**Hand-over after the visit to the waterways contractor**

The customer clears silt from fish ponds and narrow canals. Divers and excavators are slow there, and draining is often forbidden. He wants a tracked hydraulic dredging robot that crawls over the bed and pumps the silt ashore. We expect to build 60 a year. It is a mid-priced machine.

**Work**
- Deliver 70 m³/h through 50 m of 3 inch hose to a settling pond 5 m above the water. Nothing thicker than 20 mm may reach the pond's equipment.
- Clear a strip at least 500 mm wide, down to 40 mm below the tracks. The digging edge must rise at least 150 mm for travel.
- Push into the bed with 2.5 kN and prise under roots with 3 kN, carrying 30 kg of silt.
- Travel at 12 m/min or more, and climb a 30° bank.
- Work 10 m deep. Mean ground pressure stays under 25 kPa.

**Handling**
- At most 1,800 long, 800 wide and 700 high, head raised or not. At most 450 kg empty, for his lorry crane.
- A snagged shore hose pulls with 2 kN. His winch pulls a stuck machine out with 7.8 kN.
- When the stop is pressed, everything stops, a raised head stays up, and the machine stays put on the bank.
- The water is opaque. The operator ashore must know depth, tilt and what lies around.
- Wearing parts are changed at the pond with hand tools.

**His shore station (fixed)**
- Oil at 16 MPa in two circuits, 52 and 40 l/min, with ISO 7241 couplings.
- Water at 6 bar; 24 V, 6 A; RS-485.
- Shore hose with a 3 inch cam coupling, EN 14420-7.

**Our side**
A general engineering works with fabrication, machining and paint shops. Regular suppliers cover castings, forgings, plastics, rubber, heat treatment, plating, electronics and hydraulics.

---

## What the pond asks of the machine

The hardest travel case is pushing while climbing: (450 + 30) kg × 9.81 × sin 30° = 2.35 kN, plus 2.5 kN of push, makes 4.9 kN. The hardest lift case is prising under a root. The pump needs steady power, and the shaft seals must keep out grit under 1 bar of water.

## Three choices that set the layout

| Question | Chosen | Rejected, and why |
|---|---|---|
| Where does the pump ride? | On the lifting head, 136 behind the hood's mounting plate | In the hull: a suction hose of about 470 would cross the hinge and flex through 25° with solids in it |
| What brings silt to the suction? | An auger with opposed flights | Water jets alone: they loosen silt but don't carry it sideways |
| How is the auger driven? | Motor above the hood, chain at its end | Motor in line: 150 long, it reaches 450 from the centre line. That makes 796 wide before any bearing housing; the chain case ends near 372 |

So the machine has a hood, auger and pump on two arms, a watertight hull behind them, and a track on each side. The price is a heavy nose and a discharge hose that must follow the lift.

## Gathering and pumping

The hood is 600 wide. The auger is 180 across on a 55 tube, with a pitch of 124. At 200 r/min each half sweeps 0.0231 m² × 0.413 m/s = 9.5 l/s, or 69 m³/h together. That is the pump's whole flow, of which silt is only a part.

A 100 cm³ motor gives 160 N·m through a duplex 12B-2 chain in oil. The chain pulls 160 / 0.0458 = 3.5 kN, 40 from the shaft's bearing. That bends the 35 shaft to about 33 MPa.

Six bars with gaps of 15 guard the suction. Their five slots open 72 cm², as much as the suction pipe. Their hollow edges stay 3 from the flights; these, and two paddles at the middle, sweep them clean.

The semi-open impeller, 190 across, runs 1 above a replaceable wear plate. At 2,400 r/min its 20 cm³ motor takes 48 l/min, so it gets the 52 l/min circuit to itself. Tracks, auger and lift share the other through four proportional valves in the hull.

## Lifting the nose

The pump fills the middle, so two cylinders of 40/25 stand beside it. At 10 MPa they pull 15.3 kN. Their lever stays between 130 and 136 from −5° to +20°, which gives at least 1.9 kN·m.

I estimate the head at 111 kg. Even with all of it and the silt at the lip, the need is 141 × 9.81 × 0.58 = 0.8 kN·m. Prising adds 3 × 0.58 = 1.74, so 2.5 in all against a 3.0 peak.

## Crawling and pushing

Each rubber belt has 33 links of 72 on a nine-tooth sprocket; the wheelbase is 864. A 200 cm³ motor gives 270 N·m, or 2.6 kN a track on the pitch radius of 103. The pair gives 5.2 kN against 4.9.

At the 400 N·m peak a belt pulls 3.9 kN. The sprocket's hub has its own two 6008 bearings, so this pull never bends the motor's shaft. The sprocket is cut into thirds, so that it comes off past its bearings. Three M8 screws on a 100 circle hold each third with 3 × 8 kN × 0.15 × 0.05 = 180 N·m by friction, but the peak of 400 can fall on one. So each third also sits on two 8 mm dowels, 34 apart. The belt pulls up to 67 from their middle: 3.9 × 67 / 34 = 7.7 kN on a dowel, and 9.0 with its share of the pull itself. That is 180 MPa in shear without friction, but soft 304 yields at about 0.58 × 205 = 120. The dowels must be hardened stainless ones, ISO 8734.

The idler has two discs that run on the belt's unbroken flanks, outside the tooth windows. It slides 10 forward and 40 back. Seals open toward the water, with grease behind them.

## Ten metres of water

The hull is a bent 4 mm tub between 10 mm end walls. The 8 mm lid sits metal to metal on a faced rim, with a 4 mm O-ring. One bar bends the lid to about 0.62 × 0.1 × 296² / 8² = 85 MPa. The tub's sides are worse: 0.5 × 0.1 × 202² / 4² = 128 MPa with edges held.

## Hoses and signals

The slurry hose lies in a loose bow on the deck, fast at both ends, and a post keeps it off the sensors. The pump's three oil lines lie on it. The shore hose pulls on a bracket on the hull's rim, never on the deck hose. Coupling sizes and genders differ, so no hose fits a wrong port.

A board in a sealed box drives eight valve coils and two lamps. It reads tilt, depth, sonar and water probes.

## Sixty a year: materials and processes

Apart from dies for the auger's flights, tooling for pressings or die castings wouldn't pay, so most pieces are cut, bent, turned and welded.

| Pieces | Material | Process and what it asks |
|---|---|---|
| Frames, hull, hood, arms | Stainless 304 | Laser, bending, welding; seats and threads that must align are cut afterwards |
| Axles, auger shaft and stub, sprocket hubs | Stainless 420 | Turned; seal lands hardened and ground |
| Rollers, rod pins | Stainless 420 | Turned |
| Wear bar, sprockets, idler discs, pump wear plate | 450 HB wear steel | Laser, drilled, painted; kept flat and bolted on |
| Pump casing | Cast iron | Sand cast with one core and 1.5° of draft |
| Impeller | Stainless 420 | Investment cast, hardened |
| Chain case, sensor box, manifold | Aluminium 6061-T6 | Milled, anodised |
| Arm bushes | Phosphor bronze | Turned, with a grease groove |

Motors, cylinders, belts, valves, bearings, seals, chain, lamps and sensors are bought. The discharge elbow must be ordered to drawing.

## Building and mending

Track units, hull, head frame and pump are built apart. The beams go under the hull, the head frame is pinned to the front beam's towers, and the track units are set on dowels. Hood, auger, chain drive and pump follow; the lid goes on after its leads are plugged in.

At the pond, nine nuts free the wear bar. They lie under it, and lock valves alone don't guard the hands below, so a steel prop from the machine's tool kit first carries the raised head. It is a 60 × 60 × 4 tube on a foot of 300 × 200, and its notched top takes the hood's lower rear edge 130 above firm ground, which must be level too, as tracks without brakes would creep and tip the prop. The head is lowered onto it, the stop is pressed and, as that doesn't reach the pump, the pump's valve ashore is shut. Even the machine's whole 4.4 kN would put only 5 MPa in the tube. With its idle-end stub and six flange bolts out, the auger leaves the hood while the chain case stays shut. With the belt off and its three screws out, a third of a sprocket is lifted 8 off its dowels, in a gap of 9 before the bearing cap, and drawn out to the rear.

## Check against the brief

| Target | Verdict |
|---|---|
| 1,800 × 800 × 700 | Met: about 1,550 × 730 × 575, and 620 high with the head up |
| 450 kg | To be tested: the budget is 350, but adding up the pieces gives about 378 without hoses, oil, brakes, bypass valve and ballast |
| 500 strip | Digging edge met: 600. Clearing missed: the flights cover only 434, and the tracks are 646 wide. Flights to 250 on each side are needed, then a test; the auger's joint must make room |
| 40 down, 150 up | Met: 45 and 212 at the lip |
| 12 m/min | Met: 23 r/min × 9 × 0.072 = 14.9 |
| 30° bank, 2.5 kN of push | Force met, even for both at once: 5.2 kN, 7.8 at peak. Grip to be tested for each alone; both at once need 4.9 / 4.1 = 1.2 times the load on the belts, so they will slip |
| 3 kN of prising with 30 kg of silt | Missed: the lift has the force, but with a full hood the machine tips at about 4.0 × 0.289 / 0.41 = 2.8 kN, and sooner under water. Ballast must go behind the sprockets; its mass has to be worked out for under water, within the 450 kg. It draws the centre of mass back, so the lifting eyes must move with it |
| Mean pressure 25 kPa | Met once the tread bars have sunk in: 24.8 at 480 kg on 0.19 m². A full hood loads the belts' front ends to about twice the mean |
| 70 m³/h, 50 m, 5 m up | To be tested: I expect 22 m of head, against about 11 m of hose loss plus 5 |
| Nothing over 20 mm | Met: gaps of 15 |
| 10 m depth | To be tested, the tub's sides first |
| 2 kN snag | Met for a pull straight back: 1.3 kN or 36 MPa on each front bracket bolt, 30 MPa in the rim's shelf, where 304 yields at 205; sideways to be tested |
| 7.8 kN winch | Lug met, 20 MPa beside its eye and under 100 with the notch, of the same 205; welds and hull to be tested |
| Stop, head stays up | Met for tracks, auger and lift by spring-centred spools and lock valves; missed for the pump, whose valve is ashore. As his station is fixed, a bypass valve at the pump motor must unload that oil, held shut by the 24 V with the 0.95 A left; its size and its place between the pump's oil lines have to be worked out. A test must show that the oil rushing through it no longer turns the impeller |
| Stays put on the bank | Missed: without brakes the motors creep, so the tow line stays fast. Each travel motor needs a spring-applied brake for more than 2.35 × 0.103 / 2 = 0.12 kN·m, and room for it |
| Depth, tilt, surroundings | Fitted; sonar in thick silt to be tested |
| Hand tools at the pond | Met for wear bar and auger, and for sprockets once the belt is off. A whole sprocket would need its outer bearing pulled off the hub first; the thirds come off past it. Socket heads would leave a key only 26 before the frame plate, so the screws have hexagon heads for a flat spanner. Not shown for belts, rollers, idler discs, grate, impeller, pump wear plate and slurry hose: steps and tools have to be worked out and tried, with a way to lift the pump off |
| His shore station | Met for the shore hose, by its cam coupling, and for the smaller oil circuit: 30 of 40 l/min. The pump's 48 of 52 leaves 4 for its motor's leakage, which the maker must confirm. The motor's drain needs a free return ashore, which his list lacks. Water feeds seven 3 mm jets, and RS-485 reaches the board. Drain, coupling sizes and water flow are to be asked of him. Current to be checked: valve coils 3.2, lamps 1.5, sensors and board 0.35 make 5.05 of 6 A, and the bypass valve's coil must fit into the rest |
| Mid price | Not costed: parts and hours must be priced before release, and his limit asked |

One more trade-off: at full lift the slurry hose bends to an estimated radius of 185. Its limit is 150, but I would like three diameters, 264, for a hose that flexes. The head goes that high only for launching and travel, so the hose is treated as a wear part. Its life stays open until a flexing test; if that is short, the bow must be made wider.

The model below still lacks the brakes, bypass valve, ballast, moved lifting eyes, longer flights, hardened dowels and prop. I hold back its release for them.

design.py (build123d, millimetres) builds the pieces and their assembly, and ends with product, the parts list, where each made piece names the folder of its shop programs. Its other words: bodies: what moves as one, the first standing still; joins: how the copies of a body hold; joints: a tree, each at 0 in the pose drawn; stops: copies that meet at the end of a range; loops: pins that close a linkage; couples: gears, screws, belts and cables; rolls: how it runs on the floor; cables: drawn only; order: each copy with the way it comes from, and how far; show: about six seconds of the product at work; along: threaded on before the wire is fixed; digs: goes into the ground; yearly: how many are made in a year; spec: the ratings, loads, sizes and flows of such a product; drives: what moves each axis; tools: tool points with their payload. Part 1 of 5:

FILE: design.py
"""Tracked hydraulic dredging robot. It faces -y; the front of the hood lies at y = 0. Its own left is +x."""

import math

from build123d import *


SIDES = (-1, 1)
X, Y, Z = Vector(1, 0, 0), Vector(0, 1, 0), Vector(0, 0, 1)
BASE = (Align.CENTER, Align.CENTER, Align.MIN)
TOP = (Align.CENTER, Align.CENTER, Align.MAX)

# ---------------------------------------------------------------- standard sizes
PITCH = {4: 0.7, 5: 0.8, 6: 1, 8: 1.25, 10: 1.5, 12: 1.75, 16: 2}
CLEAR = {4: 4.5, 5: 5.5, 6: 6.6, 8: 9, 10: 11, 12: 13.5}
HEX_FLATS = {6: 10, 8: 13, 10: 16, 12: 18, 16: 24}
HEX_HEAD = {6: 4, 8: 5.3, 10: 6.4, 12: 7.5, 16: 10}
CAP_HEAD = {4: 7, 5: 8.5, 6: 10, 8: 13, 10: 16, 12: 18}
CAP_KEY = {4: 3, 5: 4, 6: 5, 8: 6, 10: 8, 12: 10}
SUNK_HEAD, SUNK_KEY, COUNTERSINK = {8: 17.92}, {8: 5}, {8: 18.5}  # ISO 10642, 90 degrees
G14, G12, G3 = (13.16, 1.337), (20.96, 1.814), (87.88, 2.309)  # ISO 228 pipe threads: diameter, pitch
M6, M27, M16F, M10F, M30F = (6, PITCH[6]), (27, 2), (16, 1.5), (10, 1), (30, 1.5)
EDGE = 0.5  # lead-in on turned edges
SEAT, SLIDE = 0.01, 0.02  # interference of a pressed bearing ring (k6, M7), and play of a sliding one (H7)
CORD, GROOVE_W, GROOVE_H = 2, 2.5, 1.5  # O-rings are squeezed by a quarter, and fill 84% of their grooves
WASHERS = {6: (6.4, 12, 1.6), 10: (10.5, 20, 2)}  # ISO 7089
LID_CORD, LID_GROOVE_W, LID_GROOVE_H = 4, 5, 3  # the same for the hull's thicker ring
WEDGE_WASHER, BONDED_M8 = (13, 19.5, 2), (8.7, 14, 1)
CLIP_GROOVE, CLIP_SLOT, CLIP_T, CLIP_ROOM = 19, 1.3, 1.2, 2  # DIN 471 on a 20 shaft
BORE_CLIP_GROOVE, BORE_CLIP_SLOT, BORE_CLIP_T = 65, 2.15, 2  # DIN 472 in a 62 bore
B6204, B6008, B6007, B30206 = (20, 47, 14), (40, 68, 15), (35, 62, 14), (30, 62, 17.25)
CUP_W, CONE_W, CUP_BACK_BORE, CUP_ANGLE = 14, 16, 49.5, 14  # the rings of the 30206, ISO 355
WHEEL_SEAL, HUB_SEAL, AUGER_SEAL = (20, 47, 7), (50, 72, 8), (40, 62, 7)  # pressure seals, open to the water, on hard ground lands
LIP_GRIP, RIM_GRIP = 0.4, 0.1  # how far a seal's free lip and rim stand into shaft and bore
MOTOR_PILOT, MOTOR_BOLTS, MOTOR_SHOULDER, MOTOR_REACH = 82.55, 106.4, 15.5, 55  # SAE A two-bolt flange
MOTOR_SEAT = 82.6
MOTOR_FLANGE, MOTOR_W, MOTOR_H, MOTOR_PORTS = 14, 86, 92, (76, 118)
TRAVEL_MOTOR_L, AUGER_MOTOR_L, MOTOR_COLLAR = 165, 150, 28.5
SPLINES, SPLINE_W, SPLINE_ROOT, SPLINE_TIP, SPLINE_PLAY = 6, 6.25, 21.5, 25.3, 0.15  # SAE 6B, 1 inch: 100 MPa on the flanks at 270 N m
KEY_SHAFT, KEY_W, KEY_H, KEYSEAT, KEY_TOP, KEY_L = 35, 10, 8, 5, 20.8, 36  # DIN 6885: 117 MPa at 160 N m
ELBOW_LOW, ELBOW_HIGH, FERRULE = 26, 58, 58
SMALL_RISE, SMALL_FERRULE = 16, 44
UNION_OUT, UNION_IN, BANJO_RISE, GLAND_L, LEAD_PLUG_L = 56, 48, 14, 25, 32
PLUG_L, OIL_WAY, GREASE_THREAD, GREASE_WAY, CROSS_WAY = 8, 5, 8, 4, 3  # DIN 906 taper plugs, grease ports, and the drillings behind them

# ---------------------------------------------------------------- tracks
TRACK_X, WHEEL_Z, IDLER_Y = 268, 125, 420
BELT_W, BELT_PITCH, BELT_LINKS, TEETH = 110, 72, 33, 9  # the belts run 10 clear of the lift cylinders
WHEELBASE = (BELT_LINKS - TEETH) * BELT_PITCH / 2
SPROCKET_Y = IDLER_Y + WHEELBASE
PITCH_R = TEETH * BELT_PITCH / (2 * math.pi)
BELT_IN, BELT_BACK = 96, 113  # radii round the wheels
HORN_GAP, HORN_T, HORN_H = 22, 10, 14  # guide lugs
FRAME_GAP, FRAME_T, FRAME_R = 84, 10, 72
FRAME_OUT = FRAME_GAP / 2 + FRAME_T
ROOF_T, ROOF_Z, ROOF_END = 4, 186, 1164
WEB_Y, WEB_T, WEB_LOW, REAR_WEB_T = 590, 15, 100, 10
ROLLER_D, ROLLER_YS = 86, (660, 865, 1070)
ROLLER_Z = WHEEL_Z - BELT_IN + ROLLER_D / 2
ROLLER_SEAT, IDLER_SEAT = 16, 8.5  # from a wheel's middle to its bearings
TAKE_UP, SLACKEN = 10, 40  # travel of the idler, forward and back
FORK_T, FORK_H, FORK_REACH, CROSSHEAD_T = 8, 50, 115, 20
FORK_HALF = FRAME_GAP / 2 - 0.3 - FORK_T
JACK_L, JACK_TURN = 80, 360 / PITCH[16]  # the tension screw: its length, and its degrees to a millimetre
IDLER_T, IDLER_PCD, SPROCKET_T, SPROCKET_PCD, SPIGOT = 10, 82, 15, 100, 60
IDLER_FLANGE, HUB_FLANGE = 10, 8.5
IDLER_FLANGE_D, IDLER_SCREWS, HORN_PLAY = 100, 4, 1
IDLER_HALF = HORN_GAP / 2 + HORN_T + HORN_PLAY  # from an idler's middle to each of its two discs
IDLER_HEADS = IDLER_HALF + IDLER_T - (COUNTERSINK[8] - SUNK_HEAD[8]) / 2  # the screws lie under the discs' faces, to pass the fork
HOUSING_D, HOUSING_PCD, HOUSING_REACH, HOUSING_SEAT = 82, 104, 35.5, 11
CAP_FLANGE, DRIVE_FLANGE, DRIVE_D = 10, 16, 134
DRIVE_SCREWS = [s * a for s in SIDES for a in (30, 60, 120, 150)]  # their grip holds the motor's torque; they stand between its bolts and the grease port
SPROCKET_SCREWS = TEETH  # one under each tooth
SPROCKET_THIRDS, SPROCKET_DOWEL, SPROCKET_CUT = (0, 120, 240), (8, 16), 0.3  # the dowels stand out by less than the gap before the bearing cap
HUB_HALF, HUB_FLOAT = FRAME_OUT - HOUSING_SEAT, 0.5  # the outer bearing has room to follow the welded frame
HUB_SHOULDER = HUB_HALF - B6008[2]
CAP_COVER_T = 5
NIPPLE_TURN = 20  # the drive housings' nipples point to the rear, and so far inward that a grease gun clears the belt
AXLE_THREAD, BOLT_THREAD, END_THREAD, GREASE_BOLT_L = 28, 20, 16, 35
AXLE_PLAY = 0.2  # at each end, to slide in between welded plates; the bolts take it up
SPANNER_WINDOW = (WEB_Y + 10, WEB_Y + 110, 100, 176)  # y from, to, z from, to: it bares the lock nut and the screw's head

# ---------------------------------------------------------------- chassis
BEAM_YS, BEAM_W, BEAM_H, BEAM_T, BEAM_R, BEAM_TOP = (780, 1080), 80, 50, 5, 8, 180
BEAM_END_T, BEAM_BOLTS = 15, [(u, v) for u in (-56, 56) for v in (137, 169)]
BEAM_HALF = TRACK_X - FRAME_OUT - BEAM_END_T
BEAM_END_W, BEAM_END_H, BEAM_END_Z, DOWEL_D, DOWEL_L, DOWEL_SEAT = 148, 68, 153, 10, 20, 12
PIVOT, ANCHOR, ROD_PIN = (590, 150), (575, 285), (266, 228)  # y, z of the arms' hinge and the cylinders' two pins
TOWER_T, TOWER_LOW, WELD_LAND = 10, 100, 10
TOWER_XS = (140, BEAM_HALF - TOWER_T)  # the outer towers close the front beam's ends
PIVOT_D, PIN_D, PIN_PLAY = 25, 20, 0.06
PIVOT_HEAD_D, PIVOT_HEAD_T, PIVOT_PCD = 58, 6, 44
CYLINDER_X, CYLINDER_CLOSED, CYLINDER_STROKE, CYLINDER_PORTS, EYE_W = 178, 266.5, 60, (52, 205), 25
PORT_HEIGHT, CYLINDER_NECK = 35, 36
LIFT_RANGE = (-5, 20)

# ---------------------------------------------------------------- hull and deck
HULL_HALF, HULL_T, HULL_LOW, HULL_TOP = 152, 4, 190, 396
HULL_FRONT, HULL_REAR, WALL_T = 730, 1371, 10
FOOT_T, FOOT_W, FOOT_BOLT, FOOT_HALF = HULL_LOW - BEAM_TOP, 2 * (BEAM_YS[0] - HULL_FRONT), 170, 184  # the front one reaches under the front wall
LID_HALF, LID_FRONT, LID_REAR, RIM_T, LID_T = 186, 698, 1402, 10, 8
RIM_TOP = HULL_TOP + RIM_T
DECK = RIM_TOP + LID_T
LID_BOLT_X, LID_BOLT_Y, LID_PITCH = 168, 714, 84
LID_ROWS = [LID_BOLT_Y + k * LID_PITCH for k in range(9)]
LID_HOLES = [(s * LID_BOLT_X, y) for y in LID_ROWS[2:] for s in SIDES] + [(s * x, y) for y in (LID_ROWS[0], LID_ROWS[-1]) for x in (34, 101) for s in SIDES]
LIFT_EYES = [(s * LID_BOLT_X, y) for y in LID_ROWS[:2] for s in SIDES]  # screwed into the rim, on either side of the centre of mass
TOW_EYE, TOW_T, TOW_R, TOW_HOLE, TOW_KEEL, TOW_TOP = (HULL_REAR + 50, HULL_LOW + 2), 12, 26, 20, 60, 280  # in line with the hull's floor, behind the tracks and their hoses
WING_T, WING_IN, WING_OUT, WING_TOP, WING_SLOPE, WING_LOW, WING_FRONT = 3, 189, 290, 412, 19, 305, 696
WING_FALL = math.tan(math.radians(WING_SLOPE))
WING_EAVE = WING_TOP - (WING_OUT - WING_IN) * WING_FALL
WING_SCREW_X, WING_SCREW_Z, WING_HOLE = 258, 330, 8  # the holes take up the scatter of bending and welding
WALL_SKIRT = 262
RAIL_D, RAIL_X, RAIL_Z, RAIL_R, RAIL_FRONT, RAIL_REAR, RAIL_LOW = 20, 312, 362, 40, 635, 1075, 268
RAIL_POSTS, RAIL_POST_T = (770, 1050), 8
CROSS_RAIL_Y, CROSS_RAIL_HALF = 684, 193
COLLAR_D, COLLAR_L, COLLAR_YS, RAIL_PLAY = 32, 24, (CROSS_RAIL_Y, 1010), 0.4
CROSS_RAIL_Z = RAIL_Z + (RAIL_X - CROSS_RAIL_HALF) * WING_FALL
APRON_X, APRON_W, APRON_T, APRON_SCREWS = 246, 80, 5, [(-18, 328), (18, 328)]
APRON = [(600, 262), (HULL_FRONT, 300), (HULL_FRONT, 340)]
LAMP_X, LAMP_Z, LAMP_D, LAMP_L, POST_L = 208, 370, 96, 54, 62
BOX_AT, BOX_TURN, BOX_L, BOX_W, BOX_R, BOX_H, BOX_LID_H, BOX_WALL = (16, 988), 52, 205, 112, 20, 52, 42, 6
BOX_STEP, BOX_ROUND, BOX_PANEL_H, BOX_RECESS, BOX_KNOB_D, BOX_KNOB_H, BOX_LEDGE = 2, 6, 6, 2, 26, 6, (70, 4, 12)
BOX_FLOOR, BOX_ROOM_H, BOX_LID_GRIP, BOX_THREAD, SENSOR_FLANGE = 7, 29, 12, 11, 3
BOX_ROOM_L, BOX_ROOM_R = BOX_L - BOX_W, BOX_W / 2 - BOX_STEP - BOX_WALL
BOX_RING_R = BOX_ROOM_R + BOX_WALL / 2
BOX_SCREWS = [(u * 88, v * 42) for u in SIDES for v in SIDES]
BOX_FEET, BOX_CABLE, BOX_CABLE_HOLE = [(u * 36, v * 38) for u in SIDES for v in SIDES], (62, 0), 17
SONAR_AT, SONAR_D, SONAR_H, SONAR_CAP, MAST_H = (-28, 1080), 56, 92, 26, 50  # its transducer stands above the box and the hoses
PROBE_GLAND_AT, TEST_PLUG_AT = (66, 775), (110, 1320)
TETHER_Y, TETHER_T, TETHER_LEFT, TETHER_RIGHT, TETHER_FOOT_T, TETHER_REAR = 1412, 10, -154, 104, 6, 1488
TETHER_BOLTS = [(x, y) for x in (-126, 74) for y in (1442, 1472)]  # in a shelf of the rim, behind the lid
HOSE_BORE, HOSE_D, CLAMP_BAND = 76, 88, 22  # 3 inch slurry hose
OUTLET, TAIL_TURN = (-14, 474), 20  # where the slurry hose meets the tether plate, and at what angle
TAIL_D, TAIL_WALL, TAIL_L, TAIL_GRIP, BARBS, BARB_DEPTH = 80, 6, 90, 60, 4, 1.2
OUTLET_L, OUTLET_THREAD = 85, 20  # the shore hose's cam arms swing behind the shelf
FENDER_AT, FENDER_D, FENDER_H = (-80, 1030), 25, 80  # behind the sensor box
PUMP_COUPLINGS, DRAIN_AT, WATER_AT = [(66, 508), (66, 452)], (-92, 500), (-106, 446)  # 80 or more from the slurry hose's axis

# ---------------------------------------------------------------- valves and electrics
TRAY_RAIL, TRAY_RAIL_YS, TRAY_T, TRAY_HALF, TRAY_BOLT = 20, (940, 1338), 5, 138, 120
TRAY_Z = HULL_LOW + HULL_T + TRAY_RAIL
BANK_Y, BANK_H, BANK_PITCH, BANK_PORT, BANK_END = 1020, 60, 40, 20, 98
BANK_SECTIONS = [(k - 1.5) * BANK_PITCH for k in range(4)]  # right track, auger, lift, left track
BANK_BOLTS = [(u * BANK_END, v * 26) for u in SIDES for v in SIDES]
EBOX_Y, EBOX_W, EBOX_L, EBOX_H, EBOX_GLAND_Z, EBOX_PLUGS = 1240, 150, 170, 46, 17, (-54, -18, 18, 54)
EBOX_SCREWS = [(u * 68, v * 78) for u in SIDES for v in SIDES]
EBOX_FEET = [(u * 30, v * 77) for u in SIDES for v in SIDES]
BOARD_W, BOARD_L, BOARD_T, BOARD_Z = 120, 140, 1.6, 9
BOARD_HOLES = [(u * 54, v * 64) for u in SIDES for v in SIDES]
LEAK_AT = (108, 1110)
TRACK_UNIONS, TRAVEL_HOSE_LEAN = [(s * x, 347) for s in SIDES for x in (22, 64)], 30
SUPPLY_UNIONS = [(s * 105, 305) for s in SIDES]
AUGER_UNIONS = [(-22, 292), (-22, 336)]
SOCKET_AT, LAMP_GLAND = (-110, 356), (122, 362)
WATER_FRONT, WATER_REAR, WATER_HOSE, WATER_HOLE = (-176, 296), (-235, 290), 22, 28
MANIFOLD_AT, MANIFOLD_W, MANIFOLD_H, MANIFOLD_T = (42, 312), 56, 76, 36
MANIFOLD_PORTS, MANIFOLD_BOLTS = [(0, -17), (0, 17)], [(-19, -28), (-19, 28), (19, 0)]

# ---------------------------------------------------------------- hood and auger
HOOD_HALF, HOOD_T, HOOD_END_T, HOOD_FLOOR, HOOD_BACK, HOOD_TOP = 300, 4, 8, 20, 250, 265
HOOD_IN = HOOD_HALF - HOOD_END_T
LIP_Y, LIP_W, LIP_T, LIP_BEVEL, LIP_LAND, FLOOR_FRONT = 10, 100, 15, 30, 1, 35  # the wear bar lies under the floor
LIP_Z = HOOD_FLOOR - LIP_T
LIP_STUDS, LIP_STUD_L, LIP_HOLE, LIP_POCKET = [(x, 62) for x in range(-276, 277, 69)], 12, 9.5, (22, 11)
HOOD = [(FLOOR_FRONT, HOOD_FLOOR), (HOOD_BACK, HOOD_FLOOR), (HOOD_BACK, 165), (150, HOOD_TOP), (120, HOOD_TOP)]
HOOD_BOLTS = [(s * x, z) for s in SIDES for x, z in ((75, 90), (125, 135), (178, 135), (178, 55))]
DUCT_D, DUCT_WALL, DUCT_Z = 101.6, 3, 94  # 3 1/2 inch pipe
GRATE_W, GRATE_H, GRATE_T, GRATE_WINDOW, GRATE_TENON, GRATE_PLAY = 180, 126, 5, 96, 106, 0.3
GRATE_GAP, GRATE_BAR, GRATE_SLOTS, GRATE_SWEEP, GRATE_TOE = 15, 6, 5, 3, (178, 25)  # it lets in only what the pump passes
GRATE_XS = [(k - GRATE_SLOTS / 2) * (GRATE_GAP + GRATE_BAR) for k in range(GRATE_SLOTS + 1)]
BAR_D, BAR_WALL, BAR_AT, BAR_ENDS, BAR_CLAMPS, BAR_CLAMP_T, BAR_BOLT_Y = 25, 3, (98, 270), (-300, 322), (-166, 256), 20, 135
BAR_JETS, JET_D, JET_AIM = range(-276, 277, 92), 3, 15  # all clear of the clamps
AUGER = (139, 120)
AUGER_D, AUGER_TUBE, AUGER_BORE, FLIGHT_T, FLIGHT_PITCH, FLIGHT_START = 180, 55, 25, 5, 124, 31
PADDLE_W, PADDLE_L, PADDLE_T = 54, 62, 10
JOINT_X, JOINT_D, JOINT_T, SPANNER_HOLES, SPANNER_HOLE = 257, 96, 10, (-132, -108), (6, 6)  # the flanges that join tube and shaft; a pin spanner holds them by the rim
JOINT_PCD, JOINT_PILOT, TUBE_SPIGOT, WELD_BEVEL = 80, (40, 2.5), (26, 8), 4
AUGER_HOUSING_D, AUGER_HOUSING_L, AUGER_PCD, AUGER_THREAD = 104, 21, 88, 12
AUGER_SPIGOT, AUGER_SEAT, SEAL_GAP = (70, 22), 1, 4  # the bearing lies in the plane of the end plate, close to the chain
AUGER_BEARING_X = HOOD_IN + AUGER_SEAT
GUARD_D, GUARD_GAP = 70, 1  # a step of the shaft's flange keeps grit and weed from the outer seal
GREASE_PORTS = (-70, -160)  # in and out, to the gap between the auger's two seals
STUB_FLANGE_D, STUB_FLANGE_T, STUB_PCD, STUB_COLLAR, TUBE_PLAY = 84, 8, 66, (46, 10), 4  # the auger is pushed back by its play to come off the pilot
CORE_PLUG = (40, 9, 1.5)  # DIN 443: diameter, height, wall
CHAIN_PITCH, CHAIN_LINKS, CHAIN_TEETH, CHAIN_LEAN = 19.05, 38, 15, 20.5  # 12B-2, in oil: 20 MPa in its joints at 160 N m
CHAIN_ROLLER, CHAIN_INSIDE, CHAIN_ROWS, CHAIN_PLATE, CHAIN_PIN, CHAIN_W = 12.07, 11.68, 19.46, 16.13, 5.72, 42.2  # ISO 606
CHAIN_TOOTH, CHAIN_HUB_D, CHAIN_HUB_L = 10.8, 68, 40
WHEEL_WASHER_D, WHEEL_WASHER_T = 48, 6  # it bridges the wheel's bore
WHEEL_HEADS = WHEEL_WASHER_T - (COUNTERSINK[8] - SUNK_HEAD[8]) / 2  # the screws lie under the washers' faces, to clear the cover
CHAIN_SEAT = HOOD_HALF + MOTOR_SHOULDER
CHAIN_X = CHAIN_SEAT + CHAIN_HUB_L - (CHAIN_ROWS + CHAIN_TOOTH) / 2
CHAIN_C = (CHAIN_LINKS - CHAIN_TEETH) * CHAIN_PITCH / 2
CHAIN_R = CHAIN_PITCH / 2 / math.sin(math.pi / CHAIN_TEETH)
CASE_R, CASE_H, CASE_FLOOR, CASE_WALL, COVER_T, CASE_L = 70, 64, 12, 12, 4, CHAIN_C + 3
CASE_BULGE, CASE_FLAT, CASE_SPOTFACE = 22, 40, (15, 5)  # the bulge at the back holds the tensioner
SHOE_L, SHOE_T, SHOE_SOCKET, SHOE_SCREW_L, SEAL_NUT_H = 70, 20, 12, 80, 10  # screwed in by 38, the shoe takes up 2% of wear
CASE_BOLTS, LEVEL_PLUG_AT = [(85, -22), (85, 22)], (24, 0)
COVER_R, COVER_RING_R = CASE_R - 5, CASE_R - CASE_WALL + GROOVE_W  # the O-ring lies inside the screws
HEAD_PLATE_T, ARM_T, ARM_X, ARM_BORE, CRADLE_T, CRADLE_REAR, WEAR_T = 10, 12, 152, 32, 10, 545, 8
ARM_FRONT = HOOD_BACK + HEAD_PLATE_T

# ---------------------------------------------------------------- pump; heights from the casing's underside
PUMP_Y, PUMP_Z = 396, 170
CRADLE_Z = PUMP_Z - WEAR_T - CRADLE_T
VOLUTE, TONGUE_ANGLE, CASING_WALL, CASING_H, CASING_ROOF, DRAFT = (132, 139, 152), 225, 20, 86, 12, 1.5
NECK, NECK_R, NECK_BORE, NECK_H, NECK_EAR, NECK_TURN = (-88, -60), 51, 72, 168, 60, 140
NECK_ANGLE = math.degrees(math.atan2(NECK[1], NECK[0]))
PAD_H, PAD_D, PAD_FLAT, PAD_PCD, PAD_BORE = 92, 148, 53, 128, 84
CROWN_D, CROWN_H = 190, 3  # the low step round the pad
FRONT_PAD_W, FRONT_PAD_H, FRONT_PAD_R = 100, 36, 138  # the flat boss low on the casing's front
PAD_BOLTS = [NECK_ANGLE + a for a in (62, 130, -62, -130)]
CASING_BOLTS, CASING_BOLT_INSET, CASING_RING_LAND = range(241, 540, 58), 8, 4
IMPELLER_D, IMPELLER_EYE, VANES, VANE_T, VANE_GAP, SHROUD, IMPELLER_HUB = 190, 96, 4, 8, 1, (31, 38), (12, 40)
BACK_VANES, BACK_VANE_T, BACK_VANE_H, BACK_VANE_SPAN = 6, 6, 16, (34, 90)  # they take a third off the thrust
SHIM = (20, 28, 1)  # DIN 988; a thicker one lowers a worn impeller to its plate
IMPELLER_WASHER = (8.4, 30, 5)  # it bridges the hub's bore, and the impeller hangs on it
SEAL_SEAT_Z, SUMP_Z, PAIR_Z, CUP_SPACER, BARREL_D, BARREL_TOP, ADAPTER_TOP = 66, 98, 104, 12.5, 104, 154, 170
PAIR_TOP = PAIR_Z + 2 * B30206[2] + CUP_SPACER  # back to back, the cones stand out beyond the cups at both ends
CONE_SPACER = PAIR_TOP - PAIR_Z - 2 * CONE_W
CUPS_Z, CUPS_TOP = PAIR_Z + B30206[2] - CUP_W, PAIR_TOP - B30206[2] + CUP_W
CUP_NIP = 0.2  # the gap under the adapter's flange, so that its spigot bears on the cups
PUMP_KEY_Z, TANG_W, TANG_L, TANG_Z, PUMP_SHAFT_TOP = 26, 8, 17, 153, 163
TANG_PLAY = 0.15  # across the motor's tang, so that the widest enters the narrowest pocket
GEAR_MOTOR_W, GEAR_MOTOR_H, GEAR_COVER_H, GEAR_PILOT = 86, 62, 20, 50  # group 2, two through bolts on a 60 square
GEAR_BOLTS, GEAR_PORTS, GEAR_PORT_Z = [(30, -30), (-30, 30)], (-8, 28), 36
PROBE_ANGLE, DRAIN_ANGLE, FILL_ANGLE, PROBE_Z, FILL_Z = 35, -50, 20, 101, 161  # probe and drain lie in the sump, under both bearings
PROBE_FLAT = PAD_D / 2 - 1.5  # the milled seat of the probe's seal
RISER_D, RISER_WALL, RISER_FLANGE_T, RISER_L, RISER_RING_D = 88.9, 7.6, 10, 120, 82  # 3 inch pipe, schedule 80
RISER_BORE = RISER_D - 2 * RISER_WALL
SOCKET_L, SOCKET_DEPTH, SOCKET_SLIT, ELBOW_R, ELBOW_TAIL, PINCH = 72, 66, 46, 50, 62, (-46, 34, 9)
SOCKET_BORES, SOCKET_STEP, ELBOW_BORE, TAIL_BORE = (88, 86), 50, 78, 70
SOCKET_Z = NECK_H + RISER_FLANGE_T + RISER_L - SOCKET_DEPTH


# ---------------------------------------------------------------- helpers
def at(point, z=Z, x=None):
    """A place at point whose z axis runs along z."""
    z = Vector(z)
    return Location(Plane(origin=point, z_dir=z, x_dir=x or (Y if abs(z.X) > 0.9 else X)))


def side(x):
    """For a plate drawn in (y, z) that begins at x."""
    return at((x, 0, 0), X, Y)


def pair(x, thick):
    """Both places of such a plate, x from the centre line."""
    return [side(-x - thick), side(x)]


def across(y):
    """For a plate drawn in (x, z) whose rear face lies at y."""
    return at((0, y, 0), -Y, X)


def polar(r, angle):
    return (r * math.cos(math.radians(angle)), r * math.sin(math.radians(angle)))


def bolt_circle(d, count, start=45):
    return [polar(d / 2, start + k * 360 / count) for k in range(count)]


def steps(start, *lands, bore=False):
    """Corners (r, z) of a stepped outside or bore: each land is (diameter, the z where it ends); edges are broken."""
    out, way = [], -1 if bore else 1
    for k, (d, end) in enumerate(lands):
        before = way * (d - lands[k - 1][0]) / 2 if k else EDGE
        after = way * (d - lands[k + 1][0]) / 2 if k + 1 < len(lands) else EDGE
        r, a, b = d / 2, min(before, EDGE), min(after, EDGE)
        out += [(r - way * a, start), (r, start + a)] if a > 0 else [(r, start)]
        out += [(r, end - b), (r - way * b, end)] if b > 0 else [(r, end)]
        start = end
    return [p for k, p in enumerate(out) if not k or math.dist(p, out[k - 1]) > 1e-6]


def recess_d(d):
    return round(d, 1) + 2 * GROOVE_W


def recessed(d, end):
    """The last two lands of a bore whose mouth holds an O-ring."""
    return (d, end - GROOVE_H), (recess_d(d), end)


def half_section(outside, bore=()):
    """The face that is revolved for a turned piece; a bore may be blind at the top."""
    inner = list(bore)[::-1]
    if not inner or inner[0][1] < outside[-1][1] - 1e-6:
        inner = [(0, outside[-1][1]), (0, inner[0][1] if inner else outside[0][1])] + inner
    with BuildSketch(Plane.XZ) as section:
        Polygon(*outside, *inner, align=None)
    return section.sketch


def inner_corners(corners, thick):
    """The corners of a bent sheet's inside face, which lies to the left of the outside's."""
    ways = [(Vector(*b) - Vector(*a)).normalized() for a, b in zip(corners, corners[1:])]
    lefts = [Vector(-w.Y, w.X) for w in ways]
    return [Vector(*p) + (a + b) * (thick / (1 + a.dot(b))) for p, a, b in zip(corners, lefts[:1] + lefts, lefts + lefts[-1:])]


def bend_radius(thick):
    return 1.25 * thick


def bent_section(plane, corners, thick):
    """Section of a sheet that is bent along parallel lines."""
    inside = inner_corners(corners, thick)
    with BuildSketch(plane) as section:
        with BuildLine():
            FilletPolyline(*corners, radius=bend_radius(thick) + thick)
            FilletPolyline(*inside, radius=bend_radius(thick))
            Line(corners[0], inside[0])
            Line(corners[-1], inside[-1])
        make_face()
    return section.sketch


def tapped(d, depth, pitch=None):
    """What a blind tapped hole takes away below z = 0: thread, tap drill and its point."""
    pitch = pitch or PITCH[d]
    r, floor = round(d - pitch, 1) / 2, depth + 2 * pitch
    with BuildPart() as hole:
        with BuildSketch(Plane.XZ):
            Polygon((0, 0), (0, -floor - r * math.tan(math.radians(20))), (r, -floor), (r, -depth), (d / 2, -depth), (d / 2, 0), align=None)
        revolve(axis=Axis.Z)
    return hole.part


def hexagon(flats, z):
    with BuildSketch(Plane.XY.offset(z)) as sketch:
        RegularPolygon(flats / 2, 6, major_radius=False)
    return sketch.sketch


def port(size, length, depth, way):
    """What a threaded port takes away below z = 0: thread, tap drill, and a narrow way on to depth."""
    with BuildPart() as hole:
        add(tapped(size[0], length, size[1]))
        Cylinder(way / 2, depth, align=TOP)
    return hole.part


def radial(r, angle, z):
    """A place on a round face; its z axis points outward."""
    return at((*polar(r, angle), z), polar(1, angle), Z)


def groove_band(outline, r, z=0, width=GROOVE_W):
    """The plan of an O-ring's groove, whose middle runs along outline(r)."""
    with BuildSketch(Plane.XY.offset(z)) as band:
        add(outline(r + width / 2))
        add(outline(r - width / 2), mode=Mode.SUBTRACT)
    return band.sketch


def spline_slots():
    """Corners of the broach for a splined bore."""
    half, end = (SPLINE_W + SPLINE_PLAY) / 2, SPLINE_TIP / 2 + SPLINE_PLAY
    slot = [Vector(end, -half), Vector(end, half), Vector(half / math.tan(math.pi / SPLINES), half)]
    return [tuple(p.rotate(Axis.Z, k * 360 / SPLINES))[:2] for k in range(SPLINES) for p in slot]


# ================================================================ track unit
DRIVE_HOLES, SPROCKET_HOLES = [polar(HOUSING_PCD / 2, a) for a in DRIVE_SCREWS], bolt_circle(SPROCKET_PCD, SPROCKET_SCREWS, 0)
SPROCKET_DOWELS = [polar(SPROCKET_PCD / 2, a + s * 180 / TEETH) for a in SPROCKET_THIRDS for s in SIDES]  # midway between screws, two to a third


def frame_outline(housing_holes):
    with BuildSketch() as plate:
        with Locations((IDLER_Y + WHEELBASE / 2, WHEEL_Z)):
            SlotCenterToCenter(WHEELBASE, 2 * FRAME_R)
        with Locations(*[(IDLER_Y + y + (SLACKEN - TAKE_UP) / 2, WHEEL_Z) for y in (0, FORK_REACH)]):
            SlotCenterToCenter(SLACKEN + TAKE_UP - 1, CLEAR[10], mode=Mode.SUBTRACT)
        with Locations(*[(y, ROLLER_Z) for y in ROLLER_YS]):
            Circle(CLEAR[10] / 2, mode=Mode.SUBTRACT)
        with Locations((SPROCKET_Y, WHEEL_Z)):
            Circle(HOUSING_D / 2, mode=Mode.SUBTRACT)
            with Locations(*housing_holes):
                Circle(8 / 2, mode=Mode.SUBTRACT)
    return plate.sketch


def make_inner_frame_plate():
    with BuildPart() as plate:
        extrude(frame_outline(DRIVE_HOLES), FRAME_T)
        with Locations(*[(y + u, v) for y in BEAM_YS for u, v in BEAM_BOLTS]):
            Hole(CLEAR[12] / 2)
        with BuildSketch():  # a hole and a slot for the beams' dowels
            with Locations((BEAM_YS[0], BEAM_END_Z)):
                Circle(DOWEL_D / 2 + 0.15)
            with Locations((BEAM_YS[1], BEAM_END_Z)):
                SlotCenterToCenter(4, DOWEL_D + 0.3)
        extrude(amount=FRAME_T, mode=Mode.SUBTRACT)
    return plate.part


def make_outer_frame_plate():
    front, rear, low, high = SPANNER_WINDOW
    with BuildPart() as plate:
        extrude(frame_outline(bolt_circle(HOUSING_PCD, 4)), FRAME_T)
        with BuildSketch():  # windows for the spanner and the key
            with Locations((front, low)):
                RectangleRounded(rear - front, high - low, 5, align=Align.MIN)
            with Locations(*[(y + u, 150) for y in BEAM_YS for u in (-56, 56)]):
                SlotCenterToCenter(36, 28, rotation=90)
        extrude(amount=FRAME_T, mode=Mode.SUBTRACT)
    return plate.part


def make_frame_roof():
    with BuildPart() as roof:
        with BuildSketch():
            with Locations((0, (WEB_Y + ROOF_END) / 2)):
                Rectangle(FRAME_GAP, ROOF_END - WEB_Y)
        extrude(amount=ROOF_T)
    return roof.part


def make_frame_web():
    with BuildPart() as web:
        with BuildSketch():
            with Locations((0, (WEB_LOW + ROOF_Z) / 2)):
                Rectangle(FRAME_GAP, ROOF_Z - WEB_LOW)
            with Locations((0, WHEEL_Z)):
                Circle(16 / 2, mode=Mode.SUBTRACT)
        extrude(amount=WEB_T)
    return web.part


def make_rear_web():
    """It carries the outer plate's share of the sprocket's load over to the beams."""
    with BuildPart() as web:
        with BuildSketch():
            with Locations((0, (WEB_LOW + ROOF_Z) / 2)):
                Rectangle(FRAME_GAP, ROOF_Z - WEB_LOW)
        extrude(amount=REAR_WEB_T)
    return web.part


def make_fork_leg():
    with BuildPart() as leg:
        with BuildSketch():
            Circle(FORK_H / 2)
            Rectangle(FORK_REACH + CROSSHEAD_T / 2 + 4, FORK_H, align=(Align.MIN, Align.CENTER))
            with Locations((0, 0), (FORK_REACH, 0)):
                Circle(CLEAR[10] / 2, mode=Mode.SUBTRACT)
        extrude(amount=FORK_T)
    return leg.part


def make_crosshead():
    with BuildPart() as bar:
        Box(CROSSHEAD_T, FORK_H, 2 * FORK_HALF)
        with Locations(*[at((0, 0, s * FORK_HALF), s * Z) for s in SIDES]):
            add(tapped(10, BOLT_THREAD), mode=Mode.SUBTRACT)
    return bar.part


ROLLER_AXLE_HALF, IDLER_AXLE_HALF, AXLE_BORE, AXLE_COLLAR = FRAME_GAP / 2 - AXLE_PLAY, FORK_HALF - AXLE_PLAY, 10 - PITCH[10], 25


def axle_outside(half, seat):
    return steps(-half, (B6204[0] + SEAT, -seat), (AXLE_COLLAR, seat), (B6204[0] + SEAT, half))


def clip_slots(seat):
    return [sorted(s * (seat + B6204[2] + z) for z in (0, CLIP_SLOT)) for s in SIDES]


def axle(half, seat):
    """Grease comes through the outer bolt and the bore, fills the wheel, and drives dirt out under both seals."""
    with BuildPart() as shaft:
        revolve(half_section(axle_outside(half, seat)), Axis.Z)
        with Locations(*[(0, 0, start) for start, stop in clip_slots(seat)]):
            add(make_ring(CLIP_GROOVE, AXLE_COLLAR, CLIP_SLOT), mode=Mode.SUBTRACT)
        Hole(AXLE_BORE / 2)
        with Locations(*[at((0, 0, s * half), s * Z) for s in SIDES]):
            Hole(10 / 2, AXLE_THREAD)
        with Locations(at((0, 0, 0), X)):
            Cylinder(GREASE_WAY / 2, half, align=BASE, mode=Mode.SUBTRACT)
    return shaft.part


def make_roller_axle():
    return axle(ROLLER_AXLE_HALF, ROLLER_SEAT)


def make_idler_axle():
    return axle(IDLER_AXLE_HALF, IDLER_SEAT)


def wheel_bore(seat):
    half = seat + B6204[2] + CLIP_ROOM + WHEEL_SEAL[2] + 1
    return steps(-half, (B6204[1] - SEAT, -seat), (40, seat), (B6204[1] - SEAT, half), bore=True)


ROLLER_BORE, IDLER_BORE = wheel_bore(ROLLER_SEAT), wheel_bore(IDLER_SEAT)
ROLLER_WAIST = HORN_GAP / 2 + HORN_T + 2
ROLLER_OUTSIDE = steps(ROLLER_BORE[0][1], (ROLLER_D, -ROLLER_WAIST), (ROLLER_D - 2 * HORN_H - 2, ROLLER_WAIST), (ROLLER_D, ROLLER_BORE[-1][1]))
IDLER_WAIST = IDLER_HALF - IDLER_FLANGE
IDLER_OUTSIDE = steps(IDLER_BORE[0][1], (SPIGOT, -IDLER_HALF), (IDLER_FLANGE_D, -IDLER_WAIST), (SPIGOT, IDLER_WAIST), (IDLER_FLANGE_D, IDLER_HALF), (SPIGOT, IDLER_BORE[-1][1]))


def make_roller():
    with BuildPart() as roller:
        revolve(half_section(ROLLER_OUTSIDE, ROLLER_BORE), Axis.Z)
    return roller.part


def make_idler_hub():
    with BuildPart() as hub:
        revolve(half_section(IDLER_OUTSIDE, IDLER_BORE), Axis.Z)
        with Locations(*bolt_circle(IDLER_PCD, IDLER_SCREWS)):
            Hole(8 / 2)
    return hub.part


def make_idler_disc():
    """Two on a hub straddle the guide lugs and run on the belt's unbroken flanks, clear of its windows."""
    with BuildPart() as disc:
        with BuildSketch():
            Circle(BELT_IN)
            Circle(SPIGOT / 2 + 0.2, mode=Mode.SUBTRACT)
            with PolarLocations(66, 8, 22.5):
                Circle(14, mode=Mode.SUBTRACT)
        extrude(amount=IDLER_T)
        with Locations(*[(*p, IDLER_T) for p in bolt_circle(IDLER_PCD, IDLER_SCREWS)]):
            CounterSinkHole(CLEAR[8] / 2, COUNTERSINK[8] / 2, counter_sink_angle=90)
    return disc.part


def make_sprocket():
    """One third of the wheel, with three teeth; it comes off past the hub's bearings."""
    half = math.sqrt(3) * (BELT_BACK - SPROCKET_CUT)
    with BuildPart() as wheel:
        with BuildSketch():
            Circle(BELT_IN)
            with PolarLocations(0, TEETH):
                Polygon((BELT_IN - 6, -17), (BELT_BACK - 2, -7), (BELT_BACK - 2, 7), (BELT_IN - 6, 17), align=None)
            Circle(SPIGOT / 2 + 0.2, mode=Mode.SUBTRACT)
            with Locations(*SPROCKET_HOLES):
                Circle(CLEAR[8] / 2, mode=Mode.SUBTRACT)
            with Locations(*SPROCKET_DOWELS):
                Circle(SPROCKET_DOWEL[0] / 2 + 0.1, mode=Mode.SUBTRACT)
            Polygon((SPROCKET_CUT, 0), (BELT_BACK, -half), (BELT_BACK, half), align=None, mode=Mode.INTERSECT)
        extrude(amount=SPROCKET_T)
    return wheel.part


HUB_OUTSIDE = steps(-HUB_HALF, (B6008[0] + SEAT, -HUB_SHOULDER), (47, 1 - HUB_SHOULDER), (HUB_SEAL[0], -SPROCKET_T / 2 - HUB_FLANGE), (118, -SPROCKET_T / 2), (SPIGOT, SPROCKET_T / 2), (HUB_SEAL[0], HUB_SHOULDER - 1), (47, HUB_SHOULDER), (B6008[0] + SEAT, HUB_HALF))
HUB_SPLINED = -8
HUB_BORE = steps(-HUB_HALF, (SPLINE_ROOT + SPLINE_PLAY, HUB_SPLINED), (28, HUB_HALF), bore=True)


def make_sprocket_hub():
    with BuildPart() as hub:
        revolve(half_section(HUB_OUTSIDE, HUB_BORE), Axis.Z)
        with Locations(*SPROCKET_HOLES):
            Hole(8 / 2)
        with Locations(*SPROCKET_DOWELS):
            Hole(SPROCKET_DOWEL[0] / 2)
        with BuildSketch(Plane.XY.offset(-HUB_HALF)):
            Polygon(*spline_slots(), align=None)
        extrude(amount=HUB_HALF + HUB_SPLINED + 1, mode=Mode.SUBTRACT)
    return hub.part


# The outer rings slide in both housings; a sleeve presses each inner ring onto the hub through the housing's open back.
HUB_SEAL_LAND, HOUSING_BACK, CAP_D, CAP_RING_D = (HUB_SEAL[1], HUB_SEAL[2] + 0.5 - HOUSING_REACH), 58, 124, 66
CAP_OUTSIDE = steps(-HOUSING_REACH, (HOUSING_D - 0.06, 0), (CAP_D, CAP_FLANGE))
CAP_BORE = steps(-HOUSING_REACH, HUB_SEAL_LAND, (B6008[1] + SLIDE, HUB_FLOAT - HOUSING_SEAT), (HOUSING_BACK, CAP_FLANGE), bore=True)
DRIVE_OUTSIDE = steps(-HOUSING_REACH, (HOUSING_D - 0.06, 0), (DRIVE_D, DRIVE_FLANGE))
DRIVE_BORE = steps(-HOUSING_REACH, HUB_SEAL_LAND, (B6008[1] + SLIDE, -HOUSING_SEAT), (HOUSING_BACK, DRIVE_FLANGE - 7), *recessed(MOTOR_SEAT, DRIVE_FLANGE), bore=True)
COUNTERBORE, DRIVE_PORT, DRIVE_WAY = (14, 8.5), radial(DRIVE_D / 2, 90, 7), (DRIVE_D - HOUSING_BACK) / 2 + 2


def make_bearing_cap():
    with BuildPart() as cap:
        revolve(half_section(CAP_OUTSIDE, CAP_BORE), Axis.Z)
        with Locations(*bolt_circle(HOUSING_PCD, 4)):
            Hole(CLEAR[8] / 2)
        with Locations(*bolt_circle(HOUSING_PCD, 2, 0)):  # jacking threads
            Hole(8 / 2)
        with Locations((0, 0, CAP_FLANGE - GROOVE_H)):
            add(make_ring(CAP_RING_D, recess_d(CAP_RING_D), GROOVE_H), mode=Mode.SUBTRACT)
    return cap.part


def make_cap_cover():
    """Grease from its nipple fills the bearing, and drives dirt out under the seal."""
    with BuildPart() as cover:
        Cylinder(CAP_D / 2, CAP_COVER_T, align=BASE)
        with Locations(*bolt_circle(HOUSING_PCD, 4)):
            Hole(CLEAR[8] / 2)
        Hole(6 / 2)
    return cover.part


def make_drive_housing():
    with BuildPart() as housing:
        revolve(half_section(DRIVE_OUTSIDE, DRIVE_BORE), Axis.Z)
        with Locations(*[(*p, DRIVE_FLANGE) for p in DRIVE_HOLES]):
            CounterBoreHole(CLEAR[8] / 2, COUNTERBORE[0] / 2, COUNTERBORE[1])
        with Locations(*bolt_circle(MOTOR_BOLTS, 2, 0)):
            Hole(12 / 2)
        with Locations(DRIVE_PORT):
            add(port(M6, GREASE_THREAD, DRIVE_WAY, GREASE_WAY), mode=Mode.SUBTRACT)
    return housing.part


def belt_place(s):
    """On the line of the wheel centres, s along the belt from its rear end; local x points out of the loop."""
    s, quarter = s % (BELT_LINKS * BELT_PITCH), math.pi * PITCH_R / 2
    if s < quarter or s > 3 * quarter + 2 * WHEELBASE:
        return Location((WHEELBASE, 0, 0), math.degrees((s if s < quarter else s - 2 * WHEELBASE) / PITCH_R))
    if s < quarter + WHEELBASE:
        return Location((WHEELBASE + quarter - s, 0, 0), 90)
    if s < 3 * quarter + WHEELBASE:
        return Location((0, 0, 0), math.degrees((s - WHEELBASE) / PITCH_R))
    return Location((s - 3 * quarter - WHEELBASE, 0, 0), 270)


def make_rubber_track():
    with BuildPart() as belt:
        with BuildSketch():
            with Locations((WHEELBASE / 2, 0)):
                SlotCenterToCenter(WHEELBASE, 2 * BELT_BACK)
                SlotCenterToCenter(WHEELBASE, 2 * BELT_IN, mode=Mode.SUBTRACT)
        extrude(amount=BELT_W / 2, both=True)
        for s in SIDES:
            with BuildSketch(Plane.XY.offset(s * HORN_GAP / 2)):  # staggered tread bars
                with Locations(*[belt_place((k + s / 4) * BELT_PITCH) for k in range(BELT_LINKS)]):
                    Polygon((BELT_BACK - 4, -17), (WHEEL_Z, -10), (WHEEL_Z, 10), (BELT_BACK - 4, 17), align=None)
            extrude(amount=s * (BELT_W - HORN_GAP) / 2)
            with BuildSketch(Plane.XY.offset(s * HORN_GAP / 2)):  # guide lugs on the steel cores
                with Locations(*[belt_place((k + 0.5) * BELT_PITCH) for k in range(BELT_LINKS)]):
                    Polygon((BELT_IN - HORN_H, -6), (BELT_IN + 3, -12), (BELT_IN + 3, 12), (BELT_IN - HORN_H, 6), align=None)
            extrude(amount=s * HORN_T)
        with Locations(*[belt_place(k * BELT_PITCH) * Pos(PITCH_R, 0) for k in range(BELT_LINKS)]):
            Box(28, 38, SPROCKET_T + 3, mode=Mode.SUBTRACT)  # windows for the teeth
    return belt.part


# ================================================================ chassis
BEAM_ACCESS, TOWER_RELIEF = 18, 15
PIVOT_SCREWS, PIVOT_JACKS = bolt_circle(PIVOT_PCD, 2, 90), bolt_circle(PIVOT_PCD, 2, 0)


def beam(half):
    """A closed tube, which takes the twist between the tracks; the hull's screws go in through its lower wall."""
    with BuildPart() as tube:
        with BuildSketch(Plane.YZ):
            with Locations((0, BEAM_H / 2)):
                RectangleRounded(BEAM_W, BEAM_H, BEAM_R)
                RectangleRounded(BEAM_W - 2 * BEAM_T, BEAM_H - 2 * BEAM_T, BEAM_R - BEAM_T, mode=Mode.SUBTRACT)
        extrude(amount=half, both=True)
        with Locations(*[(s * FOOT_BOLT, 0, BEAM_H) for s in SIDES]):
            CounterBoreHole(CLEAR[10] / 2, BEAM_ACCESS / 2, BEAM_H / 2)
    return tube.part

def make_front_beam():
    return beam(TOWER_XS[1])


def make_cross_beam():
    return beam(BEAM_HALF)


def make_beam_end():
    with BuildPart() as plate:
        with BuildSketch():
            with Locations((0, BEAM_END_Z)):
                RectangleRounded(BEAM_END_W, BEAM_END_H, 8)
                Circle(DOWEL_D / 2, mode=Mode.SUBTRACT)
            with Locations(*BEAM_BOLTS):
                Circle(12 / 2, mode=Mode.SUBTRACT)
        extrude(amount=BEAM_END_T)
    return plate.part


def tower_outline(reach, top):
    """Its foot lies reach to either side of the front beam's middle."""
    front, rear = BEAM_YS[0] - reach, BEAM_YS[0] + reach
    with BuildSketch() as outline:
        Polygon((PIVOT[0] - 30, PIVOT[1] - 38), (BEAM_YS[0] - BEAM_W / 2, TOWER_LOW), (rear, TOWER_LOW), (rear, top), (front, top), (ANCHOR[0] + 12, ANCHOR[1] + 28), (ANCHOR[0] - 28, ANCHOR[1] + 28), align=None)
        fillet(outline.vertices().sort_by(Axis.X)[:3], 22)
        with Locations(PIVOT):
            Circle(PIVOT_D / 2, mode=Mode.SUBTRACT)
        with Locations(ANCHOR):
            Circle(PIN_D / 2, mode=Mode.SUBTRACT)
    return outline.sketch


def make_tower():
    with BuildPart() as tower:
        with BuildSketch():
            add(tower_outline(BEAM_W / 2 + 22, BEAM_TOP))
            with Locations((BEAM_YS[0], BEAM_TOP)):
                Rectangle(BEAM_W + 0.3, 2 * BEAM_H + 0.3, mode=Mode.SUBTRACT)
        extrude(amount=TOWER_T)
        with Locations(PIVOT):
            with Locations(*PIVOT_SCREWS):
                Hole(6 / 2)
    return tower.part


def make_outer_tower():
    """The beam is welded all round to its inner face, the beam end to its outer; drills and taps run out in its holes."""
    with BuildPart() as tower:
        extrude(tower_outline(BEAM_END_W / 2 + WELD_LAND, BEAM_END_Z + BEAM_END_H / 2 + WELD_LAND), TOWER_T)
        with Locations(*[(BEAM_YS[0] + u, v) for u, v in (*BEAM_BOLTS, (0, BEAM_END_Z))]):
            Hole(TOWER_RELIEF / 2)
    return tower.part


TOWER_GRIP = TOWER_XS[1] + TOWER_T - TOWER_XS[0] + 0.3
LUG_GRIP = TOWER_XS[1] + TOWER_T - ARM_X + 0.3
PIN_THREAD = 18


def pin_outside(d, grip):
    return steps(-4, (d + 8, 0), (d - PIN_PLAY, grip))


def pin(d, grip):
    with BuildPart() as bar:
        revolve(half_section(pin_outside(d, grip)), Axis.Z)
        with Locations((0, 0, grip)):
            add(tapped(10, PIN_THREAD), mode=Mode.SUBTRACT)
    return bar.part


PIVOT_L = TOWER_XS[1] + TOWER_T - TOWER_XS[0]
PIVOT_OUTSIDE = steps(-PIVOT_HEAD_T, (PIVOT_HEAD_D, 0), (PIVOT_D - PIN_PLAY, PIVOT_L))
PIVOT_PORT, PIVOT_WAY = at((0, 0, -PIVOT_HEAD_T), -Z), PIVOT_HEAD_T + PIVOT_L / 2 + GREASE_WAY


def make_pivot_pin():
    """It goes in from between the towers, and is jacked out by its own screws. Grease from its nipple drives dirt out at both ends of the bush."""
    with BuildPart() as bar:
        revolve(half_section(PIVOT_OUTSIDE), Axis.Z)
        with Locations(*PIVOT_SCREWS):
            Hole(CLEAR[6] / 2)
        with Locations(*PIVOT_JACKS):
            Hole(6 / 2)
        with Locations(PIVOT_PORT):
            add(port(M6, GREASE_THREAD, PIVOT_WAY, GREASE_WAY), mode=Mode.SUBTRACT)
        with Locations(at((0, 0, PIVOT_L / 2), Y)):
            Cylinder(CROSS_WAY / 2, 2 * PIVOT_D, mode=Mode.SUBTRACT)
    return bar.part


def make_anchor_pin():
    return pin(PIN_D, TOWER_GRIP)


def make_rod_pin():
    return pin(PIN_D, LUG_GRIP)


BUSH_PLAY = 1  # on each side, between two weldments
BUSH_ENDS = (TOWER_XS[0] + TOWER_T + BUSH_PLAY - ARM_X - ARM_T, TOWER_XS[1] - BUSH_PLAY - ARM_X - ARM_T)
BUSH_OUTSIDE = steps(BUSH_ENDS[0], (ARM_BORE + 0.05, 0), (40, BUSH_ENDS[1]))
BUSH_BORE = steps(BUSH_ENDS[0], (PIVOT_D + 0.05, BUSH_ENDS[1]), bore=True)
BUSH_GROOVE = (sum(BUSH_ENDS) / 2 - 3, sum(BUSH_ENDS) / 2 + 3, PIVOT_D + 2)  # for the grease: from, to, diameter
SPACER_L = CYLINDER_X - EYE_W / 2 - TOWER_XS[0] - TOWER_T - 0.5
SPACER_OUTSIDE, SPACER_BORE = steps(0, (32, SPACER_L)), steps(0, (PIN_D + 0.2, SPACER_L), bore=True)


def make_arm_bush():
    with BuildPart() as bush:
        revolve(half_section(BUSH_OUTSIDE, BUSH_BORE), Axis.Z)
        with Locations((0, 0, BUSH_GROOVE[0])):
            Cylinder(BUSH_GROOVE[2] / 2, BUSH_GROOVE[1] - BUSH_GROOVE[0], align=BASE, mode=Mode.SUBTRACT)
    return bush.part


def make_eye_spacer():
    with BuildPart() as spacer:
        revolve(half_section(SPACER_OUTSIDE, SPACER_BORE), Axis.Z)
    return spacer.part


# ================================================================ hull
TUB = [(-HULL_HALF, HULL_TOP), (-HULL_HALF, HULL_LOW), (HULL_HALF, HULL_LOW), (HULL_HALF, HULL_TOP)]
TUB_L = HULL_REAR - HULL_FRONT - 2 * WALL_T
WING = [(WING_OUT, WING_LOW), (WING_OUT, WING_EAVE), (WING_IN, WING_TOP)]
WING_L = HULL_REAR + 9 - WING_FRONT
WING_UP = Vector(math.sin(math.radians(WING_SLOPE)), math.cos(math.radians(WING_SLOPE)))
WING_SEATS = [(Vector(WING_SCREW_X, WING_TOP - (WING_SCREW_X - WING_IN) * WING_FALL), WING_UP), (Vector(WING_OUT, WING_SCREW_Z), X)]  # screws: place in (x, z), and the way out
WALL_YS = (HULL_FRONT + WALL_T / 2, HULL_REAR - WALL_T / 2)
WING_THREAD = 12


def mirrored(v, s):
    return Vector(s * v.X, v.Y, v.Z)


def make_hull_tub():
    with BuildPart() as tub:
        extrude(bent_section(Plane.XZ, TUB, HULL_T), TUB_L, dir=-Y)
    return tub.part


def wall(water):
    """The water hose is laid in from below, with its ends crimped on, through a slot under its grommet."""
    eave = inner_corners(WING, WING_T)[1]
    half = [(HULL_HALF + 5, HULL_LOW), (HULL_HALF + 5, WALL_SKIRT), (eave.X, WALL_SKIRT), (eave.X, eave.Y - 4), (eave.X - 4, eave.Y + 4 * WING_FALL), (eave.X - (HULL_TOP - eave.Y) / WING_FALL, HULL_TOP)]
    with BuildPart() as plate:
        with BuildSketch():
            Polygon(*half, *[(-x, z) for x, z in half[::-1]], align=None)
            with Locations(water):
                Circle(WATER_HOLE / 2, mode=Mode.SUBTRACT)
                Rectangle(WATER_HOSE + 1, water[1] - WALL_SKIRT, align=(Align.CENTER, Align.MAX), mode=Mode.SUBTRACT)
        extrude(amount=WALL_T)
        with Locations(*[at(mirrored(p - way * WING_T, s) + Z * WALL_T / 2, mirrored(way, s), Z) for p, way in WING_SEATS for s in SIDES]):
            add(tapped(6, WING_THREAD), mode=Mode.SUBTRACT)
    return plate.part


def make_front_wall():
    with BuildPart() as plate:
        add(wall(WATER_FRONT))
        with Locations(*AUGER_UNIONS):
            Hole(M27[0] / 2)
        with Locations(*[(s * LAMP_GLAND[0], LAMP_GLAND[1]) for s in SIDES]):
            Hole(M16F[0] / 2)
        with Locations(*[(s * LAMP_X, LAMP_Z) for s in SIDES]):
            Hole(CLEAR[8] / 2)
        with Locations(*[(s * APRON_X + u, v) for s in SIDES for u, v in APRON_SCREWS]):
            Hole(6 / 2)
        with Locations(MANIFOLD_AT):
            with Locations(*MANIFOLD_PORTS):
                Hole(23 / 2)
            with Locations(*MANIFOLD_BOLTS):
                Hole(CLEAR[6] / 2)
    return plate.part


def make_rear_wall():
    with BuildPart() as plate:
        add(wall(WATER_REAR))
        with Locations(*TRACK_UNIONS, *SUPPLY_UNIONS, SOCKET_AT):
            Hole(M27[0] / 2)
    return plate.part


def make_tow_lug():
    """It is welded round the corner of floor and rear wall, and takes the tow line, to which the shore hoses are lashed."""
    y, z = TOW_EYE
    with BuildPart() as lug:
        with BuildSketch():
            Polygon((HULL_REAR - TOW_KEEL, HULL_LOW), (HULL_REAR - TOW_KEEL, HULL_LOW - 12), (y, z - TOW_R), (y + TOW_R, z), (HULL_REAR + 12, TOW_TOP), (HULL_REAR, TOW_TOP), (HULL_REAR, HULL_LOW), align=None)
            with Locations(TOW_EYE):
                Circle(TOW_R)
                Circle(TOW_HOLE / 2, mode=Mode.SUBTRACT)
        extrude(amount=TOW_T)
    return lug.part


def make_hull_foot():
    with BuildPart() as foot:
        with BuildSketch():
            RectangleRounded(2 * FOOT_HALF, FOOT_W, 6)
            with Locations(*[(s * FOOT_BOLT, 0) for s in SIDES]):
                Circle(10 / 2, mode=Mode.SUBTRACT)
        extrude(amount=FOOT_T)
    return foot.part


def lid_outline(hole, eye_hole):
    with BuildSketch() as outline:
        with Locations((0, (LID_FRONT + LID_REAR) / 2)):
            RectangleRounded(2 * LID_HALF, LID_REAR - LID_FRONT, 10)
        with Locations(*LID_HOLES):
            Circle(hole / 2, mode=Mode.SUBTRACT)
        with Locations(*LIFT_EYES):
            Circle(eye_hole / 2, mode=Mode.SUBTRACT)
    return outline.sketch


def hatch(margin):
    """The hull's opening, grown by margin."""
    with BuildSketch() as outline:
        with Locations((0, (HULL_FRONT + HULL_REAR) / 2)):
            RectangleRounded(2 * (HULL_HALF - HULL_T + margin), TUB_L + 2 * margin, 5 + margin)
    return outline.sketch


def tether_seat(front, hole):
    with BuildSketch() as seat:
        with Locations((TETHER_LEFT - WELD_LAND, front)):
            RectangleRounded(TETHER_RIGHT - TETHER_LEFT + 2 * WELD_LAND, TETHER_REAR - front, 6, align=Align.MIN)
        with Locations(*TETHER_BOLTS):
            Circle(hole / 2, mode=Mode.SUBTRACT)
    return seat.sketch


LID_RING_MARGIN = 7


def rim_blank(thick):
    with BuildPart() as rim:
        extrude(lid_outline(8, 12), thick)
        extrude(tether_seat(LID_REAR - 6, 8), thick)
        extrude(hatch(0), thick, mode=Mode.SUBTRACT)
    return rim.part


def make_hull_rim():
    """Faced and grooved on the welded hull; the lid is bolted down on it, metal to metal."""
    with BuildPart() as rim:
        add(rim_blank(RIM_T))
        extrude(groove_band(hatch, LID_RING_MARGIN, RIM_T, LID_GROOVE_W), -LID_GROOVE_H, mode=Mode.SUBTRACT)
    return rim.part


BOX_PLACE = Location((*BOX_AT, 0), BOX_TURN)


def make_lid():
    with BuildPart() as lid:
        extrude(lid_outline(CLEAR[8], CLEAR[12]), LID_T)
        with Locations(SONAR_AT, PROBE_GLAND_AT):
            Hole(M16F[0] / 2)
        with Locations(TEST_PLUG_AT):
            Hole(G14[0] / 2)
        with Locations(BOX_PLACE):
            with Locations(*BOX_FEET):
                Hole(5 / 2)
            with Locations(BOX_CABLE):
                Hole(M16F[0] / 2)
    return lid.part
